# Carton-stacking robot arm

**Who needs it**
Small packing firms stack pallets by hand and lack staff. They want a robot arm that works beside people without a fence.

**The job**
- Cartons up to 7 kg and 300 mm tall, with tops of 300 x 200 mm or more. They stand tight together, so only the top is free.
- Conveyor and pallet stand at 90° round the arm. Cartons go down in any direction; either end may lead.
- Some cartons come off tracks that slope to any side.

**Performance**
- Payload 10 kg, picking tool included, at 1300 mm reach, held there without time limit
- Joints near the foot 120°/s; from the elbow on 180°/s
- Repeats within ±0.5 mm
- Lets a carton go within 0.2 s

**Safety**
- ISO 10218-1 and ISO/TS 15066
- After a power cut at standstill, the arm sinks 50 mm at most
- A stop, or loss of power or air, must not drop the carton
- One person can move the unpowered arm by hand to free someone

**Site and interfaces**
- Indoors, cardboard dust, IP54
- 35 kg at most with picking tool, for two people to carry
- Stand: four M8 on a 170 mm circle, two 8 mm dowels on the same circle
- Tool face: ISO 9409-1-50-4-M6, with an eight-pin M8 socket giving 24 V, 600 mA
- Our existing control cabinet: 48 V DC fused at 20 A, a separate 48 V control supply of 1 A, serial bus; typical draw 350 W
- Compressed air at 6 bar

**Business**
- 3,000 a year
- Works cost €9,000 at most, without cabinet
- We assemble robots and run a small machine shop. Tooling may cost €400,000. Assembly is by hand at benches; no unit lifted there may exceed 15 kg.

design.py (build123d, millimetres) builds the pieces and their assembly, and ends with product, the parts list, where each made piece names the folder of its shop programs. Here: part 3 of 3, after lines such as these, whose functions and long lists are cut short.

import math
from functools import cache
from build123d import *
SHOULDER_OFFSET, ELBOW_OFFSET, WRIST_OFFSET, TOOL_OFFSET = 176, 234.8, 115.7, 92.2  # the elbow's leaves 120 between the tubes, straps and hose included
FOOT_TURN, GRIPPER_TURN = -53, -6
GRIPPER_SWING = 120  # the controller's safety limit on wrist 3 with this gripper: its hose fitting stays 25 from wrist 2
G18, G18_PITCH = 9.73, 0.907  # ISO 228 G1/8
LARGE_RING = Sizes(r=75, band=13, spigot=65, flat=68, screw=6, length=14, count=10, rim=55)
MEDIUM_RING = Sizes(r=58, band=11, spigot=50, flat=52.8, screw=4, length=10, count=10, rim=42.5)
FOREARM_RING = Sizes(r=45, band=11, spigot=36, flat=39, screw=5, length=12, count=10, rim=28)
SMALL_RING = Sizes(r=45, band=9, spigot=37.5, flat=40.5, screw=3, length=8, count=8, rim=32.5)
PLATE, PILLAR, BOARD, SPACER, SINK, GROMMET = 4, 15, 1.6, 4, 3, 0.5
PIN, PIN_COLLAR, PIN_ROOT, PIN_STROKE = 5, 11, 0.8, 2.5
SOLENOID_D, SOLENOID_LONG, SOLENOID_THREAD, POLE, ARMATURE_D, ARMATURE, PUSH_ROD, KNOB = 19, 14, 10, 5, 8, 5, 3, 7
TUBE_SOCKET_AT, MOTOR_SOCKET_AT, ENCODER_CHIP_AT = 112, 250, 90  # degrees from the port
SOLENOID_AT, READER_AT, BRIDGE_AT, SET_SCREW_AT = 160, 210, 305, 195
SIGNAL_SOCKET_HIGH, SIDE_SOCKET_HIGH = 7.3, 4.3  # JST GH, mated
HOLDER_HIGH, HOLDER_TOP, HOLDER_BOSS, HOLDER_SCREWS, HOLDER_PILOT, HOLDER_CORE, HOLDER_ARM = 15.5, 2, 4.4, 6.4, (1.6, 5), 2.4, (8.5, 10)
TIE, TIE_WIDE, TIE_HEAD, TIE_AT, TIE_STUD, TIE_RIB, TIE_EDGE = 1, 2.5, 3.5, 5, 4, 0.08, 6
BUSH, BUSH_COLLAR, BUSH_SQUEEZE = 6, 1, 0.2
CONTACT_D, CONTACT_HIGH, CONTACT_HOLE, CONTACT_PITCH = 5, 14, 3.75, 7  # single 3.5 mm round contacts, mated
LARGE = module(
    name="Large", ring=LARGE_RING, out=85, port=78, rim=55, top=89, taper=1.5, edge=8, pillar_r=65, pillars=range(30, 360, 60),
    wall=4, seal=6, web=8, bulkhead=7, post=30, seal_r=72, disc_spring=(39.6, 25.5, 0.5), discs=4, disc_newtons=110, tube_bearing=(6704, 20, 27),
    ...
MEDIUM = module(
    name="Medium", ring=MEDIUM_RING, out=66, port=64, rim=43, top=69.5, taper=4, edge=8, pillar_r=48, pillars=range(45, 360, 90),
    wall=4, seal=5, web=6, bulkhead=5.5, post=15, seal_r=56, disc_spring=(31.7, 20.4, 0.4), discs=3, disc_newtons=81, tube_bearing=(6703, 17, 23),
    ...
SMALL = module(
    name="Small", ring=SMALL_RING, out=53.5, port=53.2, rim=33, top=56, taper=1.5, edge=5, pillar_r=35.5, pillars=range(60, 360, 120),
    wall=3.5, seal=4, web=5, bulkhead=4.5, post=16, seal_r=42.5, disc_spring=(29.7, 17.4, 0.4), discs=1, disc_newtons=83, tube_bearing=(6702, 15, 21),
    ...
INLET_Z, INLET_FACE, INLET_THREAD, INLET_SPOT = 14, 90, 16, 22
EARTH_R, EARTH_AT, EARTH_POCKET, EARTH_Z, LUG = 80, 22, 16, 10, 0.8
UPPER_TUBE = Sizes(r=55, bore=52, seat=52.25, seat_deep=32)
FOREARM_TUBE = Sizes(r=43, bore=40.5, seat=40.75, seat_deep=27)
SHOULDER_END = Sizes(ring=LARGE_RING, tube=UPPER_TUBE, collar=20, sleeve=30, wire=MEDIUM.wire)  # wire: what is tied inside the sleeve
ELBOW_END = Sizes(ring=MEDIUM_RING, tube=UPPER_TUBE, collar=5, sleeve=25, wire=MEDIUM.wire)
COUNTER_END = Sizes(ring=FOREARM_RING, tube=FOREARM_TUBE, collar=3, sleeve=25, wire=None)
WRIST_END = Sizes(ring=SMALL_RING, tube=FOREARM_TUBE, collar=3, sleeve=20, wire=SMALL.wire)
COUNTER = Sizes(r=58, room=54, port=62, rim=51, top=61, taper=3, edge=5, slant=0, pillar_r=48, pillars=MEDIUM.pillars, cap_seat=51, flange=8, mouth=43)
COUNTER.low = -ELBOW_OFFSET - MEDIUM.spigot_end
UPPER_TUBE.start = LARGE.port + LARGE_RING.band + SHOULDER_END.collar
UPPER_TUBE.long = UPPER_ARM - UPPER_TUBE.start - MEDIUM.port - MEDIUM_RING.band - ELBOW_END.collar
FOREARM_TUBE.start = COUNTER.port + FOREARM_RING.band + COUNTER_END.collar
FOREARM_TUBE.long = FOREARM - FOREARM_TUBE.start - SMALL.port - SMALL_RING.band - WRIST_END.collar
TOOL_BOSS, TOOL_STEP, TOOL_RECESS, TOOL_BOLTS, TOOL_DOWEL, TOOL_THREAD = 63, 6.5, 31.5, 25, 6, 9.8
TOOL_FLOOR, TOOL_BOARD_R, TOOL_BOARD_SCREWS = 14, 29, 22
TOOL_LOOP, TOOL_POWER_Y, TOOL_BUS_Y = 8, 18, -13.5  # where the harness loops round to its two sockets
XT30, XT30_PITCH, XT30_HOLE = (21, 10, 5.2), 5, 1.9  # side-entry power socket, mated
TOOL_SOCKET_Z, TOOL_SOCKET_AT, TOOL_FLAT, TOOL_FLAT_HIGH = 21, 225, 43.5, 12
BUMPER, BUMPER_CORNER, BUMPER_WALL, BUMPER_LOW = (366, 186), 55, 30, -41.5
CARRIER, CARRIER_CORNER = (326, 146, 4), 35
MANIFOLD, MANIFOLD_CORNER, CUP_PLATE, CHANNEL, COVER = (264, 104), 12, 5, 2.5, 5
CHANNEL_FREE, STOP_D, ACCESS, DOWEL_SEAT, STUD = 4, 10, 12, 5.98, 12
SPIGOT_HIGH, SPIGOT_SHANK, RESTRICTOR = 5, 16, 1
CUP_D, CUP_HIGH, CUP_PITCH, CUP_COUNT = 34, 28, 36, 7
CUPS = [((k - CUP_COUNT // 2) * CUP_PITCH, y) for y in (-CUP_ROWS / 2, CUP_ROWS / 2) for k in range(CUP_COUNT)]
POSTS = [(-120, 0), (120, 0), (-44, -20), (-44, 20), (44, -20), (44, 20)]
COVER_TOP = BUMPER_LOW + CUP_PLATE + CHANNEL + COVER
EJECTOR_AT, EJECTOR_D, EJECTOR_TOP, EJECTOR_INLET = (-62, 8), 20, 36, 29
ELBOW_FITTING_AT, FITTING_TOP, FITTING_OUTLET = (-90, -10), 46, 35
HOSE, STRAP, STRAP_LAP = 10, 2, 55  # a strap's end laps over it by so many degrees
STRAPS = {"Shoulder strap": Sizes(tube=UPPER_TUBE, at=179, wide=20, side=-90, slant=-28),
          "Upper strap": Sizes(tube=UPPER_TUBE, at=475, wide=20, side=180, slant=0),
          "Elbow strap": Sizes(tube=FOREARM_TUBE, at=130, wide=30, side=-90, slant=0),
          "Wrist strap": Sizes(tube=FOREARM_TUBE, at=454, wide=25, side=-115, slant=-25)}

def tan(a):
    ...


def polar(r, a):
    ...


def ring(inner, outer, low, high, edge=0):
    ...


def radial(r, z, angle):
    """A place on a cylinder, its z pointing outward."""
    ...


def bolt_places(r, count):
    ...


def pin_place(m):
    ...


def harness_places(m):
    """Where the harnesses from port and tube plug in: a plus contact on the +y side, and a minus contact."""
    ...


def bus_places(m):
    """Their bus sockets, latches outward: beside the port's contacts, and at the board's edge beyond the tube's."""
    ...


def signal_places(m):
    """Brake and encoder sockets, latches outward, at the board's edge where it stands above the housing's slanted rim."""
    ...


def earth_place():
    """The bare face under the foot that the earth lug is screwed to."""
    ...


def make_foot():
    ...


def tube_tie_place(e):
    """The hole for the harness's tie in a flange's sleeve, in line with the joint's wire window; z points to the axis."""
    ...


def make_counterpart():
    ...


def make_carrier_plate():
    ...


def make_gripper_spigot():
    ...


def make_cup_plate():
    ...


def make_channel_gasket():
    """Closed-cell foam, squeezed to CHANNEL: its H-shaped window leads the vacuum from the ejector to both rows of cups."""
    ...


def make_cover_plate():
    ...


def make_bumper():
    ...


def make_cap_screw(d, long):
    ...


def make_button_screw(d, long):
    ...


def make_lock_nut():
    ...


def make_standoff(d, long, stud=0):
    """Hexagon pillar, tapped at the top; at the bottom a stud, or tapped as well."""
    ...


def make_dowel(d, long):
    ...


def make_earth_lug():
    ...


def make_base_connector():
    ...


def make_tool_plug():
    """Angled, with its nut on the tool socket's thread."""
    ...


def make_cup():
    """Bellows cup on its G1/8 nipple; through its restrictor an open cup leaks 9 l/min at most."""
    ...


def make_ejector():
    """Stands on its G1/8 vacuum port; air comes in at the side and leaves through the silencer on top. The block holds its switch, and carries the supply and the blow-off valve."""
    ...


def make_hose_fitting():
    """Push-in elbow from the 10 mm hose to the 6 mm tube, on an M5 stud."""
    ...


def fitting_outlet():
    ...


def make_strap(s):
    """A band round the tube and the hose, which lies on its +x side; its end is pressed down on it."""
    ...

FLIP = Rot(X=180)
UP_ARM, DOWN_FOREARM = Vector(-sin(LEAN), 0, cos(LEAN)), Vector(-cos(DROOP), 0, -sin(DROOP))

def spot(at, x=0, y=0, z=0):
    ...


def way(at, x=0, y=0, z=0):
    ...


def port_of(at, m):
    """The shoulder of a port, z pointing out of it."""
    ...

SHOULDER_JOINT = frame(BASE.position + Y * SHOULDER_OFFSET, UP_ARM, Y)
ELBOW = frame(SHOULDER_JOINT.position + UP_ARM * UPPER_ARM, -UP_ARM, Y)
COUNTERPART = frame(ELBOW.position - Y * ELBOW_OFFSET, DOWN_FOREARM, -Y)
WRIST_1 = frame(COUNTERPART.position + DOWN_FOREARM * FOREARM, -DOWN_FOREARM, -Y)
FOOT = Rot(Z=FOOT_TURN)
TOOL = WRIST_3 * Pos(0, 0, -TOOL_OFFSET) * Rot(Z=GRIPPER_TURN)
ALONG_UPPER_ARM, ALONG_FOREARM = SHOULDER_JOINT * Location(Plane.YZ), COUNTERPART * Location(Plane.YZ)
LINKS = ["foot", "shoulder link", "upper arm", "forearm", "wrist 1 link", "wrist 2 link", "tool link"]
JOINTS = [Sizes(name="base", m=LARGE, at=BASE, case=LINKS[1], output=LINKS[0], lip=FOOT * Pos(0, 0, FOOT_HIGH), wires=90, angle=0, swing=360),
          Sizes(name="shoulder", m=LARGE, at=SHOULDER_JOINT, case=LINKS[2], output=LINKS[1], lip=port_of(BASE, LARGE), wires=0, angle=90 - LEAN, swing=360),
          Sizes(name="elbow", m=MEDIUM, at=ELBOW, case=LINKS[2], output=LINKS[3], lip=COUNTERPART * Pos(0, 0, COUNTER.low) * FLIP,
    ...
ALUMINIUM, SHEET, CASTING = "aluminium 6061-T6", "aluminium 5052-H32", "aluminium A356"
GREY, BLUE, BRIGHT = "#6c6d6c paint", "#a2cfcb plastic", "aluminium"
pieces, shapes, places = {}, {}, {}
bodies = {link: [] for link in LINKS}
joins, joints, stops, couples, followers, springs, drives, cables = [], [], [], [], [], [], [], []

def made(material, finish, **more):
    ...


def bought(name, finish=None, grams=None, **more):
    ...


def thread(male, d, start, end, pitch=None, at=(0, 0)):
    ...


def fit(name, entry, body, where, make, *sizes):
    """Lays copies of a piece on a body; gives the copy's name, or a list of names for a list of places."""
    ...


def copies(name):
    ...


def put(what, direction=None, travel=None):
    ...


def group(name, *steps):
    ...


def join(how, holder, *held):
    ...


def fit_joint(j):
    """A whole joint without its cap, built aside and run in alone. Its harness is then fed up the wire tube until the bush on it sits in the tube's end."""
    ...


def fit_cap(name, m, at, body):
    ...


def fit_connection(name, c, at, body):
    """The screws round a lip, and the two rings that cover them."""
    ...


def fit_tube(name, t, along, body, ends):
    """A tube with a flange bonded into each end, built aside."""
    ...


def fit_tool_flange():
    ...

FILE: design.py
def fit_gripper():
    body, up, down, low = LINKS[6], [0, 0, 1], [0, 0, -1], TOOL * Pos(0, 0, BUMPER_LOW)
    black = made(SHEET, "black paint")
    carrier = fit("Carrier plate", black, body, TOOL * Pos(0, 0, -CARRIER[2]), make_carrier_plate)
    posts = fit("Gripper post", bought(f"hexagon pillar M5 x {-COVER_TOP - CARRIER[2]:g}, tapped at both ends", BRIGHT, 4,
                                       threads=[thread(False, 5, 0, 11), thread(False, 5, -COVER_TOP - CARRIER[2], -COVER_TOP - CARRIER[2] - 11)]),
                body, [TOOL * Pos(x, y, COVER_TOP) for x, y in POSTS], make_standoff, 5, -COVER_TOP - CARRIER[2])
    post_screws = fit("Post screw", bought("ISO7380 M5x12", "blackened steel"), body, [TOOL * Pos(x, y) for x, y in POSTS], make_button_screw, 5, 12)
    tool_screws = fit("Tool screw", bought("ISO4762 M6x12"), body, [TOOL * Pos(x, y, -CARRIER[2]) * FLIP for x, y in bolt_places(TOOL_BOLTS, 4)], make_cap_screw, 6, 12)
    cover = fit("Cover plate", black, body, low * Pos(0, 0, CUP_PLATE + CHANNEL), make_cover_plate)
    gasket = fit("Channel gasket", made("foam", "black rubber"), body, low * Pos(0, 0, CUP_PLATE - (CHANNEL_FREE - CHANNEL) / 2), make_channel_gasket)
    spacers = fit("Manifold spacer", bought(f"spacer 5.3 x {STOP_D} x {CHANNEL}", "stainless steel", 1.1), body,
                  [low * Pos(x, y, CUP_PLATE) for x, y in POSTS], ring, 2.65, STOP_D / 2, 0, CHANNEL)
    plate = fit("Cup plate", black, body, low, make_cup_plate)
    plate_screws = fit("Manifold screw", bought("ISO7380 M5x20", "blackened steel"), body, [low * Pos(x, y) * FLIP for x, y in POSTS], make_button_screw, 5, 20)
    cups = fit("Suction cup", bought(f"bellows suction cup {CUP_D} mm NBR with G1/8 nipple", "black rubber", 12, threads=[thread(True, G18, 0, CUP_PLATE, G18_PITCH)]),
               body, [low * Pos(x, y) for x, y in CUPS], make_cup)
    # Without power it goes on sucking, and without air its non-return valve shuts. To let go, one tool output shuts the supply valve, and the other opens
    # the blow-off valve behind the non-return valve: its 40 l/min fill the 46 cm3 of channel and cups in 0.06 s
    ejector = fit("Vacuum ejector", bought("vacuum ejector G1/8, 6 bar, 60 l/min, with normally open supply valve and normally closed blow-off valve, 24 V 1 W each, "
                                           "non-return valve, vacuum switch and silencer",
                                           BRIGHT, 145, threads=[thread(True, G18, 0, -COVER, G18_PITCH)]), body, TOOL * Pos(*EJECTOR_AT, COVER_TOP), make_ejector)
    fitting = fit("Hose fitting", bought("push-in reducing elbow 10 to 6 on an M5 stud", "chrome", 35, threads=[thread(True, 5, 0, -STUD)]),
                  body, TOOL * Pos(*ELBOW_FITTING_AT), make_hose_fitting)
    nut = fit("Fitting nut", bought("ISO7040 M5"), body, TOOL * Pos(*ELBOW_FITTING_AT, -CARRIER[2]) * FLIP, make_lock_nut)
    dowel = fit("Tool dowel", bought("ISO2338 6x10"), body, TOOL * Pos(0, TOOL_BOLTS, -CARRIER[2]), make_dowel, TOOL_DOWEL, 10)
    spigot = fit("Gripper spigot", made(ALUMINIUM, BRIGHT), body, TOOL, make_gripper_spigot)
    bumper = fit("Bumper", made("foam", "#262624 rubber"), body, TOOL, make_bumper)
    socket = TOOL * radial(TOOL_FLAT, TOOL_SOCKET_Z, TOOL_SOCKET_AT)
    plug = fit("Tool plug", bought("M8 angled cable plug, 8 poles, keyed", "black plastic", 5, threads=[thread(False, 8, 3, 10, 1)]), body, socket, make_tool_plug)
    join("glue", carrier, bumper)
    join("press", carrier, dowel, spigot)
    return [group("cover", put(cover), put(ejector, up, 20)),
            group("gripper", put(carrier), put([dowel, spigot, fitting], up, 20), put([*posts, nut], down, 20), put(post_screws, up, 20), put(bumper, down, 50),
                  put("@cover", down, 90), put(gasket, down, 30), put(spacers, down, 30), put(plate, down, 30), put(plate_screws, down, 30), put(cups, down, 20)),
            put("@gripper", down, 60), put(tool_screws, down, 80), put(plug, way(socket, z=1), 15)]


def strap_place(s):
    return (ALONG_UPPER_ARM if s.tube is UPPER_TUBE else ALONG_FOREARM) * Pos(0, 0, s.at) * Rot(Z=s.side)


def strap_link(s):
    return LINKS[2] if s.tube is UPPER_TUBE else LINKS[3]

def fit_arm():
    """Lays every piece, and gives the order of assembly from the foot upward."""
    base, shoulder, elbow, *wrists = JOINTS
    inlet = FOOT * radial(INLET_FACE, INLET_Z, 0)
    foot = fit("Foot", made(CASTING, BRIGHT), LINKS[0], FOOT, make_foot)
    connector = fit("Base connector", bought("panel connector M16, 48 V 25 A, two power poles, earth and three control poles", "black plastic", 25,
                                             threads=[thread(True, INLET_THREAD, 0, -17, 1.5)]), LINKS[0], inlet, make_base_connector)
    lug = fit("Earth lug", bought("ring terminal DIN 46234 4-2.5", "zinc steel", 1, material="copper"), LINKS[0], FOOT * earth_place(), make_earth_lug)
    earth = fit("Earth screw", bought("ISO4762 M4x8"), LINKS[0], FOOT * earth_place() * Pos(0, 0, LUG), make_cap_screw, 4, 8)
    steps = [put(foot), put(connector, way(inlet, z=1), 30), put(lug, [0, 0, -1], 20), put(earth, [0, 0, -1], 25)]
    for j in (base, shoulder):
        steps += [fit_joint(j), put(f"@{j.name} joint", way(j.at, z=1), 40), *fit_connection("Large", LARGE_RING, j.lip, j.output)]
    low, high = port_of(SHOULDER_JOINT, LARGE), port_of(ELBOW, MEDIUM)
    steps += [fit_tube("Upper tube", UPPER_TUBE, ALONG_UPPER_ARM, LINKS[2], [("Shoulder flange", SHOULDER_END, low), ("Elbow flange", ELBOW_END, high)]),
              put("@upper tube", list(UP_ARM), 40), *fit_connection("Large", LARGE_RING, low, LINKS[2]),
              fit_joint(elbow), put("@elbow joint", list(UP_ARM), 40), *fit_connection("Medium", MEDIUM_RING, high, LINKS[2]),
              put(fit("Elbow counterpart", made(CASTING, GREY), LINKS[3], COUNTERPART, make_counterpart), way(COUNTERPART, z=1), 40),
              *fit_connection("Medium", MEDIUM_RING, elbow.lip, LINKS[3])]
    high, low = port_of(COUNTERPART, COUNTER), port_of(WRIST_1, SMALL)
    steps += [fit_tube("Forearm tube", FOREARM_TUBE, ALONG_FOREARM, LINKS[3], [("Forearm flange", COUNTER_END, high), ("Wrist flange", WRIST_END, low)]),
              put("@forearm tube", list(DOWN_FOREARM), 40), *fit_connection("Forearm", FOREARM_RING, high, LINKS[3])]
    for j in wrists:
        steps += [fit_joint(j), put(f"@{j.name} joint", way(j.at, x=-1), 40), *fit_connection("Small", SMALL_RING, port_of(j.at, SMALL), j.case)]
    steps += [fit_tool_flange(), put("@tool end", [0, 0, -1], 40), *fit_connection("Small", SMALL_RING, wrists[-1].lip, LINKS[6])]
    for j in JOINTS:
        steps += [{"put": [j.tie], "in_place": "tied"}, *fit_cap(j.m.name, j.m, j.at, j.case)]
    steps += [*fit_cap("Counterpart", COUNTER, COUNTERPART, LINKS[3]), *fit_gripper()]
    for name, s in STRAPS.items():
        strap = fit(name, bought(f"hook and loop strap {s.wide} x {10 * round(s.tube.r * 0.8) + abs(s.slant)}", "black fabric", 8, material="fabric"), strap_link(s), strap_place(s), make_strap, s)
        join("tie", "Upper tube-1" if s.tube is UPPER_TUBE else "Forearm tube-1", strap)
        steps.append({"put": [strap], "in_place": "tied"})
    return steps


# ================================================================ Wires and hoses
def via(body, at, x, z, dx, dz):
    """A point of a wire in the x-z plane of a place, its heading there, and the way its neighbours lie."""
    return body, Vector(spot(at, x, 0, z)), Vector(way(at, dx, 0, dz)), Vector(way(at, y=1))


def backward(path):
    return [(body, point, -heading, across) for body, point, heading, across in path[::-1]]


def lay(path, d, *colours):
    """Wires side by side along a path; a twisted pair or a lead of several cores is one of them"""
    sides = [path[0][3]]
    for *_, across in path[1:]:
        sides.append(across if across.dot(sides[-1]) >= 0 else -across)
    for k, colour in enumerate(colours):
        aside = (k - (len(colours) - 1) / 2) * d
        cables.append({"d": d, "finish": f"{colour} plastic",
                       "through": [[body, list(point + side * aside), list(heading)] for (body, point, heading, _), side in zip(path, sides)]})


def plug_top(m, lane):
    """A harness has three lanes: 1 is plus, -1 minus, and 0 the control lead between them."""
    return m.board + BOARD + (CONTACT_HIGH if lane else SIGNAL_SOCKET_HIGH)


def arch(body, at, start, end, high, bend=None):
    """A lead that rises from one point of a place, turns over above high, and comes down on another."""
    span = math.dist(start[:2], end[:2])
    at, bend = at * Pos(*start[:2]) * Rot(Z=math.degrees(math.atan2(end[1] - start[1], end[0] - start[0]))), bend or span / 2
    points = [(0, start[2], 0, 1), (0, high, 0, 1), (bend, high + bend, 1, 0), (span - bend, high + bend, 1, 0), (span, high, 0, -1), (span, end[2], 0, -1)]
    return [via(body, at, *point) for point in dict.fromkeys(points)]


def plug_at(m, lane, harness):
    """The top of a lane's plug, of the harness from the port (0) or from the tube (1)."""
    at = harness_places(m)[harness] * Pos(0, lane * CONTACT_PITCH) if lane else bus_places(m)[harness]
    return at.position.X, at.position.Y, plug_top(m, lane)


def through_tube(j, lane, onward):
    """From a joint's board over the holder and down the wire tube. The wires twist only between the holder's tie and the bush in the tube's end.
    Each plug of a finished harness passes the tube singly, the bus plug first."""
    m, d, at = j.m, j.m.tube_wire, j.at * Rot(Z=TUBE_SOCKET_AT)
    across, crest, lane_at = onward[0][3], m.sink_top + HOLDER_HIGH + d / 2, at * Pos(0, lane * d)
    twist = math.degrees(math.atan2(-across.dot(Vector(way(at, x=1))), across.dot(Vector(way(at, y=1)))))
    high, low, tie = crest - m.turn, m.tube_end + BUSH, m.holder_r - TIE_AT + TIE_WIDE / 2
    fan = arch(j.case, j.at, plug_at(m, lane, 1), spot(Rot(Z=TUBE_SOCKET_AT), (tie + m.socket_r - m.turn + 1) / 2, lane * d, crest), high, m.turn)[:3]
    return [*fan, via(j.case, lane_at, tie, crest, -1, 0), via(j.case, lane_at, m.turn, crest, -1, 0),
            *[via(body, at * Rot(Z=twist * k / 3) * Pos(0, lane * d), 0, high + (low - high) * k / 3, 0, -1) for k, body in enumerate((j.case, j.case, j.output, j.output))],
            via(j.output, at * Rot(Z=twist) * Pos(0, lane * d), 0, m.tube_end - BUSH_COLLAR, 0, -1), *onward]


def to_board(j, lane, d):
    """Up through the board's notch and over to the plugs; the control lead passes above the red wire."""
    m = j.m
    high = plug_top(m, 1) + (0 if lane else d + 0.5)
    return arch(j.case, j.at, (m.riser, lane * d, high), plug_at(m, lane, 0), high, None if lane else m.bend)


def through_port(j, lane):
    """From the bush of the joint that stands in the port, through the window in the barrel, to the board."""
    m, at = j.m, j.at * Pos(0, lane * j.m.tube_wire)
    x = m.port + m.tube_end - m.spigot_end - BUSH_COLLAR - m.turn
    return [via(j.case, at, x, m.turn, 0, 1), via(j.case, at, x, m.r / 4, 0, 1), *to_board(j, lane, m.tube_wire)]


def from_tube(j, lane, e):
    """From the tie in an arm tube's flange, through the window in the barrel, to the board."""
    m, d, at = j.m, e.wire, j.at * Pos(0, lane * e.wire)
    _, z, x = spot(tube_tie_place(e), z=TIE_HEAD + (TIE + d) / 2)
    window = min(z, m.ring.rim - 4)
    return [*[via(j.case, at, m.port + x + side * TIE_WIDE, z, -1, 0) for side in (1, -1)], via(j.case, at, m.port + m.ring.band, window, -1, 0),
            via(j.case, at, m.riser + m.bend, window, -1, 0), via(j.case, at, m.riser, window + m.bend, 0, 1), *to_board(j, lane, d)]


def to_tool_board(lane):
    """A loop of slack over the tool board, which turns with the bush: the power wires go one way round, the control lead the other."""
    side, board = 1 if lane else -1, TOOL_FLOOR + SPACER + BOARD
    x, y, z = (TOOL_LOOP, TOOL_POWER_Y + lane * XT30_PITCH / 2, board + XT30[2] / 2) if lane else (-2.5, TOOL_BUS_Y, board + SIDE_SOCKET_HIGH / 2)
    start, high = -lane * SMALL.tube_wire, TOOL_OFFSET + SMALL.tube_end - BUSH_COLLAR - SMALL.turn
    crown = TOOL * Pos(side * (TOOL_LOOP + abs(y - start) / 2), (y + start) / 2) * Rot(Z=90)
    return [*[via(LINKS[6], TOOL * Pos(0, start) * Rot(Z=180), -side * out, high, -side, 0) for out in (SMALL.turn, TOOL_LOOP)], via(LINKS[6], crown, 0, (high + z) / 2, side, 0),
            *[via(LINKS[6], TOOL * Pos(0, y), back, z, -side, 0) for back in dict.fromkeys((side * TOOL_LOOP, x))]]


def lay_harness(lane, colour):
    """One lane of the seven harnesses, from the base connector to the tool board."""
    base, shoulder, elbow, wrist_1, wrist_2, wrist_3 = JOINTS
    d, at = LARGE.wire, FOOT * Pos(0, lane * LARGE.wire)
    inlet = [via(LINKS[0], at, INLET_FACE - 17, INLET_Z, -1, 0), via(LINKS[0], at, 40, INLET_Z, -1, 0), via(LINKS[0], at, 0, INLET_Z + 40, 0, 1)]
    lay(through_tube(base, lane, backward(inlet)), d, colour)
    lay(through_tube(shoulder, lane, through_port(base, lane)), d, colour)
    lay([*backward(from_tube(shoulder, lane, SHOULDER_END)), *from_tube(elbow, lane, ELBOW_END)], MEDIUM.wire, colour)
    d, at = SMALL.wire, COUNTERPART * Rot(Z=180) * Pos(0, lane * SMALL.wire)
    lay(through_tube(elbow, lane, [via(LINKS[3], at, 0, -30, 0, 1), via(LINKS[3], at, -30, 0, -1, 0), *from_tube(wrist_1, lane, WRIST_END)]), d, colour)
    lay(through_tube(wrist_1, lane, through_port(wrist_2, lane)), d, colour)
    lay(through_tube(wrist_2, lane, through_port(wrist_3, lane)), d, colour)
    lay(through_tube(wrist_3, lane, to_tool_board(lane)), d, colour)


def lay_wires():
    for lane, colour in ((1, "red"), (0, "white"), (-1, "black")):
        lay_harness(lane, colour)
    lay([via(LINKS[0], FOOT, INLET_FACE - 17, INLET_Z - 4, -1, 0), via(LINKS[0], FOOT * Rot(Z=EARTH_AT / 2) * Pos(56, 0) * Rot(Z=90), 0, EARTH_Z - 1, 1, 0),
         via(LINKS[0], FOOT * earth_place(), -12, 2, 1, 0)], MEDIUM.wire, "green")
    for j in JOINTS:
        m, at = j.m, j.at * Rot(Z=MOTOR_SOCKET_AT)
        out, plug, motor_plug = m.iron + m.stack + m.winding / 2, plug_top(m, 0), m.board + BOARD + m.socket[2]
        lay([via(j.case, at, m.stator - 2.5, out, 1, 0), via(j.case, at, m.stator, out, 1, 0),
             *arch(j.case, at, (m.lead_r, 0, out + m.lead_bend), (m.socket_r, 0, motor_plug), motor_plug, m.lead_bend)], m.lead, "yellow", "blue", "brown")
        (x0, y0), ((x1, y1, _), encoder) = pin_place(m), [spot(p, z=plug) for p in signal_places(m)]
        lay(arch(j.case, j.at, (*polar(m.reader_r, READER_AT), m.sink_top + 3.6), encoder, m.sink_top + 5, 5), 1.5, "grey")
        at, span = j.at * Pos(x0, y0) * Rot(Z=math.degrees(math.atan2(y1 - y0, x1 - x0))), math.dist((x0, y0), (x1, y1))
        lay([via(j.case, at, SOLENOID_D / 2, plug + 5, 1, 0), via(j.case, at, span - 5, plug + 5, 1, 0), via(j.case, at, span, plug, 0, -1)], 1, "red", "black")
    at = TOOL * Rot(Z=TOOL_SOCKET_AT)
    lay([via(LINKS[6], at, TOOL_BOARD_R - 3.5, TOOL_SOCKET_Z + 0.5, 1, 0), via(LINKS[6], at, TOOL_FLAT - 9, TOOL_SOCKET_Z + 0.5, 1, 0)], 1.6, "red", "grey", "blue")


def under_strap(name):
    s = STRAPS[name]
    return [[strap_link(s), spot(strap_place(s), s.tube.r + HOSE / 2 + 0.3, z * tan(s.slant), z), way(strap_place(s), 0, tan(s.slant), 1)] for z in (-s.wide / 2, s.wide / 2)]


def on_tool(point, heading):
    return [LINKS[6], spot(TOOL, *point), way(TOOL, *heading)]


def lay_hoses():
    """The gripper's air hose has slack for palletizing at base and wrist. The gripper is alike at both ends, so GRIPPER_SWING sets a carton down any way round.
    Its loop over the elbow is long enough for that joint's whole range"""
    (fx, fy), (ex, ey) = ELBOW_FITTING_AT, EJECTOR_AT
    outlet, plug = TOOL * Pos(fx, fy) * fitting_outlet(), TOOL * radial(TOOL_FLAT, TOOL_SOCKET_Z, TOOL_SOCKET_AT)
    cables.append({"d": HOSE, "finish": "black rubber", "through": [
        [LINKS[0], [120, -150, 5], [1, -0.5, 0]], [LINKS[0], [190, -165, 5], [1, 0.1, 0]], [LINKS[0], [262, -110, 34], [0.3, 0.7, 0.8]],
        [LINKS[0], [213, 40, 139], [-0.62, 0.5, 0.58]], [LINKS[1], [132, 85, 211], [-0.72, 0.25, 0.63]], [LINKS[2], [56, 97, 278], [-0.7, 0.15, 0.68]],
        *under_strap("Shoulder strap"), [LINKS[2], [-86, 118, 454], [-0.48, 0.1, 0.87]], [LINKS[2], [-120, 140, 547], [-0.15, 0.35, 0.92]],
        *under_strap("Upper strap"), [LINKS[2], [-137, 178, 722], [-0.25, 0.1, 1]], [LINKS[2], [-164, 198, 850], [-0.1, 0, 1]],
        [LINKS[2], [-166, 147, 901], [0, -1, 0]], [LINKS[2], [-166, 40, 901], [0, -1, 0]],
        [LINKS[3], [-161, -10.5, 850], [0.1, 0, -1]], [LINKS[3], [-156, -10.5, 768], [0, 0, -1]],
        *under_strap("Elbow strap"), *under_strap("Wrist strap"), [LINKS[3], [-565, 11, 587], [-0.88, 0.42, 0.25]],
        [LINKS[4], [-666, 53, 606], [-1, 0.15, 0]], [LINKS[5], [-748, 58, 579], [-0.75, 0, -0.66]], [LINKS[5], [-781, 57, 508], [-0.05, 0, -1]],
        on_tool((fx, fy, FITTING_TOP), (0, 0, -1))]})
    cables.append({"d": 6, "finish": "#5fb4c4 plastic", "through": [
        [LINKS[6], spot(outlet, z=15), way(outlet, z=1)], on_tool((-148, -22, 66), (-1, 0, 0.2)), on_tool((-173, 3, 58), (0, 1, -0.55)),
        on_tool((-146, 24, 33), (1, 0, -0.6)), on_tool((-105, 13, 22), (1, -0.2, 0.05)), on_tool((ex - 13, ey, EJECTOR_INLET), (1, 0, 0))]})
    cables.append({"d": 3.5, "finish": "black rubber", "through": [
        [LINKS[6], spot(plug, 0, 9, 14), way(plug, y=1)], on_tool((ex, ey - EJECTOR_D / 2, 16), (0, 1, 0))]})


def pose(base, shoulder, elbow, turn, seconds, tip=0):
    assert abs(turn + GRIPPER_TURN) <= GRIPPER_SWING
    return {"move": {"base": base, "shoulder": shoulder, "elbow": elbow, "wrist 1": shoulder + elbow, "wrist 2": tip, "wrist 3": turn}, "seconds": seconds}


if __name__ == "__main__":
    order = fit_arm()
    lay_wires()
    lay_hoses()
    assembly = Compound(children=[
        *copies("Foot"),  # Foot
        *copies("Base connector"),  # Base connector
        *copies("Earth lug"),  # Earth lug
        *copies("Earth screw"),  # Earth screw
        *copies("Large housing"),  # Large housing
        *copies("Large shaft seal"),  # Large shaft seal
        *copies("Large stator"),  # Large stator
        *copies("Large motor shaft"),  # Large motor shaft
        *copies("Large rotor"),  # Large rotor
        *copies("Large bearing inner ring"),  # Large bearing inner ring
        *copies("Large bearing outer ring"),  # Large bearing outer ring
        *copies("Large wave washer"),  # Large wave washer
        *copies("Large rear plate"),  # Large rear plate
        *copies("Large bearing retainer"),  # Large bearing retainer
        *copies("Retainer screw"),  # Retainer screw
        *copies("Board pillar"),  # Board pillar
        *copies("Large lead grommet"),  # Large lead grommet
        *copies("Large clutch spacer"),  # Large clutch spacer
        *copies("Large disc spring"),  # Large disc spring
        *copies("Large pressure plate"),  # Large pressure plate
        *copies("Large friction ring"),  # Large friction ring
        *copies("Large brake star"),  # Large brake star
        *copies("Large brake hub"),  # Large brake hub
        *copies("Large retaining ring"),  # Large retaining ring
        *copies("Large motor code ring"),  # Large motor code ring
        *copies("Brake pin"),  # Brake pin
        *copies("Brake spring"),  # Brake spring
        *copies("Large flexspline"),  # Large flexspline
        *copies("Large roller bearing outer ring"),  # Large roller bearing outer ring
        *copies("Large roller bearing inner ring"),  # Large roller bearing inner ring
        *copies("Large circular spline"),  # Large circular spline
        *copies("Large wave generator"),  # Large wave generator
        *copies("Large O-ring"),  # Large O-ring
        *copies("Large face O-ring"),  # Large face O-ring
        *copies("Large rim O-ring"),  # Large rim O-ring
        *copies("Large reducer screw"),  # Large reducer screw
        *copies("Large output flange"),  # Large output flange
        *copies("Large wire tube"),  # Large wire tube
        *copies("Large tube liner"),  # Large tube liner
        *copies("Large harness bush"),  # Large harness bush
        *copies("Connection dowel"),  # Connection dowel
        *copies("Large output seal"),  # Large output seal
        *copies("Large nose seal"),  # Large nose seal
        *copies("Large drive board"),  # Large drive board
        *copies("Large motor socket"),  # Large motor socket
        *copies("Brake socket"),  # Brake socket
        *copies("Encoder socket"),  # Encoder socket
        *copies("Bus socket"),  # Bus socket
        *copies("Plus contact"),  # Plus contact
        *copies("Minus contact"),  # Minus contact
        *copies("Power transistor"),  # Power transistor
        *copies("Motor encoder chip"),  # Motor encoder chip
        *copies("Board spacer"),  # Board spacer
        *copies("Large heat sink"),  # Large heat sink
        *copies("Thermal pad"),  # Thermal pad
        *copies("Large tube bearing outer ring"),  # Large tube bearing outer ring
        *copies("Large tube bearing inner ring"),  # Large tube bearing inner ring
        *copies("Brake solenoid"),  # Brake solenoid
        *copies("Brake plunger"),  # Brake plunger
        *copies("Output encoder reader"),  # Output encoder reader
        *copies("Reader screw"),  # Reader screw
        *copies("Large cap pillar"),  # Large cap pillar
        *copies("Large encoder hub"),  # Large encoder hub
        *copies("Large output code ring"),  # Large output code ring
        *copies("Encoder set screw"),  # Encoder set screw
        *copies("Harness holder"),  # Harness holder
        *copies("Holder screw"),  # Holder screw
        *copies("Large harness tie"),  # Large harness tie
        *copies("Harness tie"),  # Harness tie
        *copies("Connection screw M6"),  # Connection screw M6
        *copies("Large slide ring"),  # Large slide ring
        *copies("Large flat ring"),  # Large flat ring
        *copies("Upper tube"),  # Upper tube
        *copies("Shoulder flange"),  # Shoulder flange
        *copies("Tube screw"),  # Tube screw
        *copies("Elbow flange"),  # Elbow flange
        *copies("Upper tube tie"),  # Upper tube tie
        *copies("Medium housing"),  # Medium housing
        *copies("Medium shaft seal"),  # Medium shaft seal
        *copies("Medium stator"),  # Medium stator
        *copies("Medium motor shaft"),  # Medium motor shaft
        *copies("Medium rotor"),  # Medium rotor
        *copies("Medium bearing inner ring"),  # Medium bearing inner ring
        *copies("Medium bearing outer ring"),  # Medium bearing outer ring
        *copies("Medium wave washer"),  # Medium wave washer
        *copies("Medium rear plate"),  # Medium rear plate
        *copies("Medium bearing retainer"),  # Medium bearing retainer
        *copies("Medium lead grommet"),  # Medium lead grommet
        *copies("Medium clutch spacer"),  # Medium clutch spacer
        *copies("Medium disc spring"),  # Medium disc spring
        *copies("Medium pressure plate"),  # Medium pressure plate
        *copies("Medium friction ring"),  # Medium friction ring
        *copies("Medium brake star"),  # Medium brake star
        *copies("Medium brake hub"),  # Medium brake hub
        *copies("Medium retaining ring"),  # Medium retaining ring
        *copies("Medium motor code ring"),  # Medium motor code ring
        *copies("Medium flexspline"),  # Medium flexspline
        *copies("Medium roller bearing outer ring"),  # Medium roller bearing outer ring
        *copies("Medium roller bearing inner ring"),  # Medium roller bearing inner ring
        *copies("Medium circular spline"),  # Medium circular spline
        *copies("Medium wave generator"),  # Medium wave generator
        *copies("Medium O-ring"),  # Medium O-ring
        *copies("Medium face O-ring"),  # Medium face O-ring
        *copies("Medium rim O-ring"),  # Medium rim O-ring
        *copies("Medium reducer screw"),  # Medium reducer screw
        *copies("Medium output flange"),  # Medium output flange
        *copies("Medium wire tube"),  # Medium wire tube
        *copies("Medium tube liner"),  # Medium tube liner
        *copies("Medium harness bush"),  # Medium harness bush
        *copies("Medium output seal"),  # Medium output seal
        *copies("Medium nose seal"),  # Medium nose seal
        *copies("Medium drive board"),  # Medium drive board
        *copies("Medium motor socket"),  # Medium motor socket
        *copies("Medium heat sink"),  # Medium heat sink
        *copies("Medium tube bearing outer ring"),  # Medium tube bearing outer ring
        *copies("Medium tube bearing inner ring"),  # Medium tube bearing inner ring
        *copies("Medium cap pillar"),  # Medium cap pillar
        *copies("Medium encoder hub"),  # Medium encoder hub
        *copies("Medium output code ring"),  # Medium output code ring
        *copies("Connection screw M4"),  # Connection screw M4
        *copies("Medium slide ring"),  # Medium slide ring
        *copies("Medium flat ring"),  # Medium flat ring
        *copies("Elbow counterpart"),  # Elbow counterpart
        *copies("Forearm tube"),  # Forearm tube
        *copies("Forearm flange"),  # Forearm flange
        *copies("Wrist flange"),  # Wrist flange
        *copies("Forearm tube tie"),  # Forearm tube tie
        *copies("Connection screw M5"),  # Connection screw M5
        *copies("Forearm slide ring"),  # Forearm slide ring
        *copies("Forearm flat ring"),  # Forearm flat ring
        *copies("Small housing"),  # Small housing
        *copies("Small shaft seal"),  # Small shaft seal
        *copies("Small stator"),  # Small stator
        *copies("Small motor shaft"),  # Small motor shaft
        *copies("Small rotor"),  # Small rotor
        *copies("Small bearing inner ring"),  # Small bearing inner ring
        *copies("Small bearing outer ring"),  # Small bearing outer ring
        *copies("Small wave washer"),  # Small wave washer
        *copies("Small rear plate"),  # Small rear plate
        *copies("Small bearing retainer"),  # Small bearing retainer
        *copies("Small lead grommet"),  # Small lead grommet
        *copies("Small clutch spacer"),  # Small clutch spacer
        *copies("Small disc spring"),  # Small disc spring
        *copies("Small pressure plate"),  # Small pressure plate
        *copies("Small friction ring"),  # Small friction ring
        *copies("Small brake star"),  # Small brake star
        *copies("Small brake hub"),  # Small brake hub
        *copies("Small retaining ring"),  # Small retaining ring
        *copies("Small motor code ring"),  # Small motor code ring
        *copies("Small flexspline"),  # Small flexspline
        *copies("Small roller bearing outer ring"),  # Small roller bearing outer ring
        *copies("Small roller bearing inner ring"),  # Small roller bearing inner ring
        *copies("Small circular spline"),  # Small circular spline
        *copies("Small wave generator"),  # Small wave generator
        *copies("Small O-ring"),  # Small O-ring
        *copies("Small face O-ring"),  # Small face O-ring
        *copies("Small rim O-ring"),  # Small rim O-ring
        *copies("Small reducer screw"),  # Small reducer screw
        *copies("Small output flange"),  # Small output flange
        *copies("Small wire tube"),  # Small wire tube
        *copies("Small tube liner"),  # Small tube liner
        *copies("Small harness bush"),  # Small harness bush
        *copies("Small output seal"),  # Small output seal
        *copies("Small nose seal"),  # Small nose seal
        *copies("Small drive board"),  # Small drive board
        *copies("Small motor socket"),  # Small motor socket
        *copies("Wrist encoder chip"),  # Wrist encoder chip
        *copies("Small heat sink"),  # Small heat sink
        *copies("Small tube bearing outer ring"),  # Small tube bearing outer ring
        *copies("Small tube bearing inner ring"),  # Small tube bearing inner ring
        *copies("Small cap pillar"),  # Small cap pillar
        *copies("Small encoder hub"),  # Small encoder hub
        *copies("Small output code ring"),  # Small output code ring
        *copies("Neck screw"),  # Neck screw
        *copies("Connection screw M3"),  # Connection screw M3
        *copies("Small slide ring"),  # Small slide ring
        *copies("Small flat ring"),  # Small flat ring
        *copies("Tool flange"),  # Tool flange
        *copies("Tool socket"),  # Tool socket
        *copies("Tool board"),  # Tool board
        *copies("Tool power socket"),  # Tool power socket
        *copies("Tool bus socket"),  # Tool bus socket
        *copies("Tool lead socket"),  # Tool lead socket
        *copies("Tool board screw"),  # Tool board screw
        *copies("Large cap gasket"),  # Large cap gasket
        *copies("Large cap"),  # Large cap
        *copies("Cap screw"),  # Cap screw
        *copies("Medium cap gasket"),  # Medium cap gasket
        *copies("Medium cap"),  # Medium cap
        *copies("Small cap gasket"),  # Small cap gasket
        *copies("Small cap"),  # Small cap
        *copies("Counterpart cap gasket"),  # Counterpart cap gasket
        *copies("Counterpart cap"),  # Counterpart cap
        *copies("Carrier plate"),  # Carrier plate
        *copies("Gripper post"),  # Gripper post
        *copies("Post screw"),  # Post screw
        *copies("Tool screw"),  # Tool screw
        *copies("Cover plate"),  # Cover plate
        *copies("Channel gasket"),  # Channel gasket
        *copies("Manifold spacer"),  # Manifold spacer
        *copies("Cup plate"),  # Cup plate
        *copies("Manifold screw"),  # Manifold screw
        *copies("Suction cup"),  # Suction cup
        *copies("Vacuum ejector"),  # Vacuum ejector
        *copies("Hose fitting"),  # Hose fitting
        *copies("Fitting nut"),  # Fitting nut
        *copies("Tool dowel"),  # Tool dowel
        *copies("Gripper spigot"),  # Gripper spigot
        *copies("Bumper"),  # Bumper
        *copies("Tool plug"),  # Tool plug
        *copies("Shoulder strap"),  # Shoulder strap
        *copies("Upper strap"),  # Upper strap
        *copies("Elbow strap"),  # Elbow strap
        *copies("Wrist strap"),  # Wrist strap
    ])

    product = {
        "name": "Collaborative palletizing robot arm, 10 kg, 1300 mm",
        "yearly": 3000,
        "pieces": pieces,
        "bodies": bodies,
        "joins": joins,
        "joints": joints,
        "stops": stops,
        "couples": couples,
        "followers": followers,
        "springs": springs,
        "drives": drives,
        "tools": [{"on": "Tool flange-1", "at": spot(TOOL), "payload_kg": 10}],
        # Motor rail, 48 V: from the cabinet, limited and fused there at 20 A, then red and black from board to board. The ETFE wires (4, 2.5 and 1.5 mm2:
        #   42, 32 and 24 A) and their contacts (60 A; 30 A at the tool board) all bear that fuse. Braking current goes back to the cabinet's resistor; each board has a clamp diode.
        # Control rail, 48 V 1 A: from the cabinet's stop relay, fused there, one core of the white lead. It alone feeds the brake coils
        #   (0.5 A each to pull in, one after another) and each drive board's 12 V 0.15 A, 5 V 0.06 A and 3.3 V 0.1 A, all from step-down converters.
        #   To move the unpowered arm by hand, the battery box feeds it through the base connector, in place of the cabinet's cable.
        # Tool rail, 24 V 0.6 A: made on the tool board from the motor rail, behind a 1 A fuse.
        # Earth: the green lead from the base connector to the foot; the faces of all connections are left bare.
        # Bus: RS-485, the twisted pair in the white lead, from the base connector through all six boards to the tool board.
        # Each motor: the six-transistor bridge of its own drive board, by the yellow, blue and brown leads (21, 13 and 5 A rms at peak torque; AWG 14, 16 and 20).
        # Each brake solenoid: the brake switch of its board, by the thin red and black leads.
        # Each output encoder: its board's serial input, by the grey four-core lead. Each motor encoder's chip sits under its board, and is set up and read by SPI.
        # The ejector's supply valve, blow-off valve and vacuum switch: both tool outputs and a tool input, by the black lead from the tool socket.
        # Stop button: on the pendant; the cabinet slows the arm under power, then cuts both 48 V rails. A turning motor cannot feed the control rail,
        #   so the gate drivers go dead and all six brake pins rise into their stars, whatever the controllers do. The gripper keeps its carton.
        "cables": cables,
        "order": order,
        "show": [pose(0, -14, -3, 0, 1), pose(0, 4, 12, 0, 0.9), pose(100, -18, 32, 90, 1.4), pose(100, -38, 30, 90, 0.9),
                 pose(100, -10, 28, 90, 0.7), pose(45, 5, 45, -45, 1.2, tip=25), pose(0, 0, 0, 0, 1),
                 {"move": {f"{j.name} brake plunger": PIN_STROKE for j in JOINTS}, "seconds": 0.3}],
        "stands": False,
        "mounted": ["Foot-1"],
        "spec": {"grams": 32200, "volts": 48, "watts": 350, "ip": 54, "mates": [["Foot-1", "PCD 170"], ["Tool flange-1", "PCD 50"]],
                 # The 0.8 bar are a vacuum
                 "flows": [{"of": "air", "bar": 0.8, "bore": RESTRICTOR, "in": spot(TOOL, *CUPS[0], BUMPER_LOW - CUP_HIGH + 8), "out": spot(TOOL, *EJECTOR_AT, EJECTOR_TOP - 2)}]},
    }
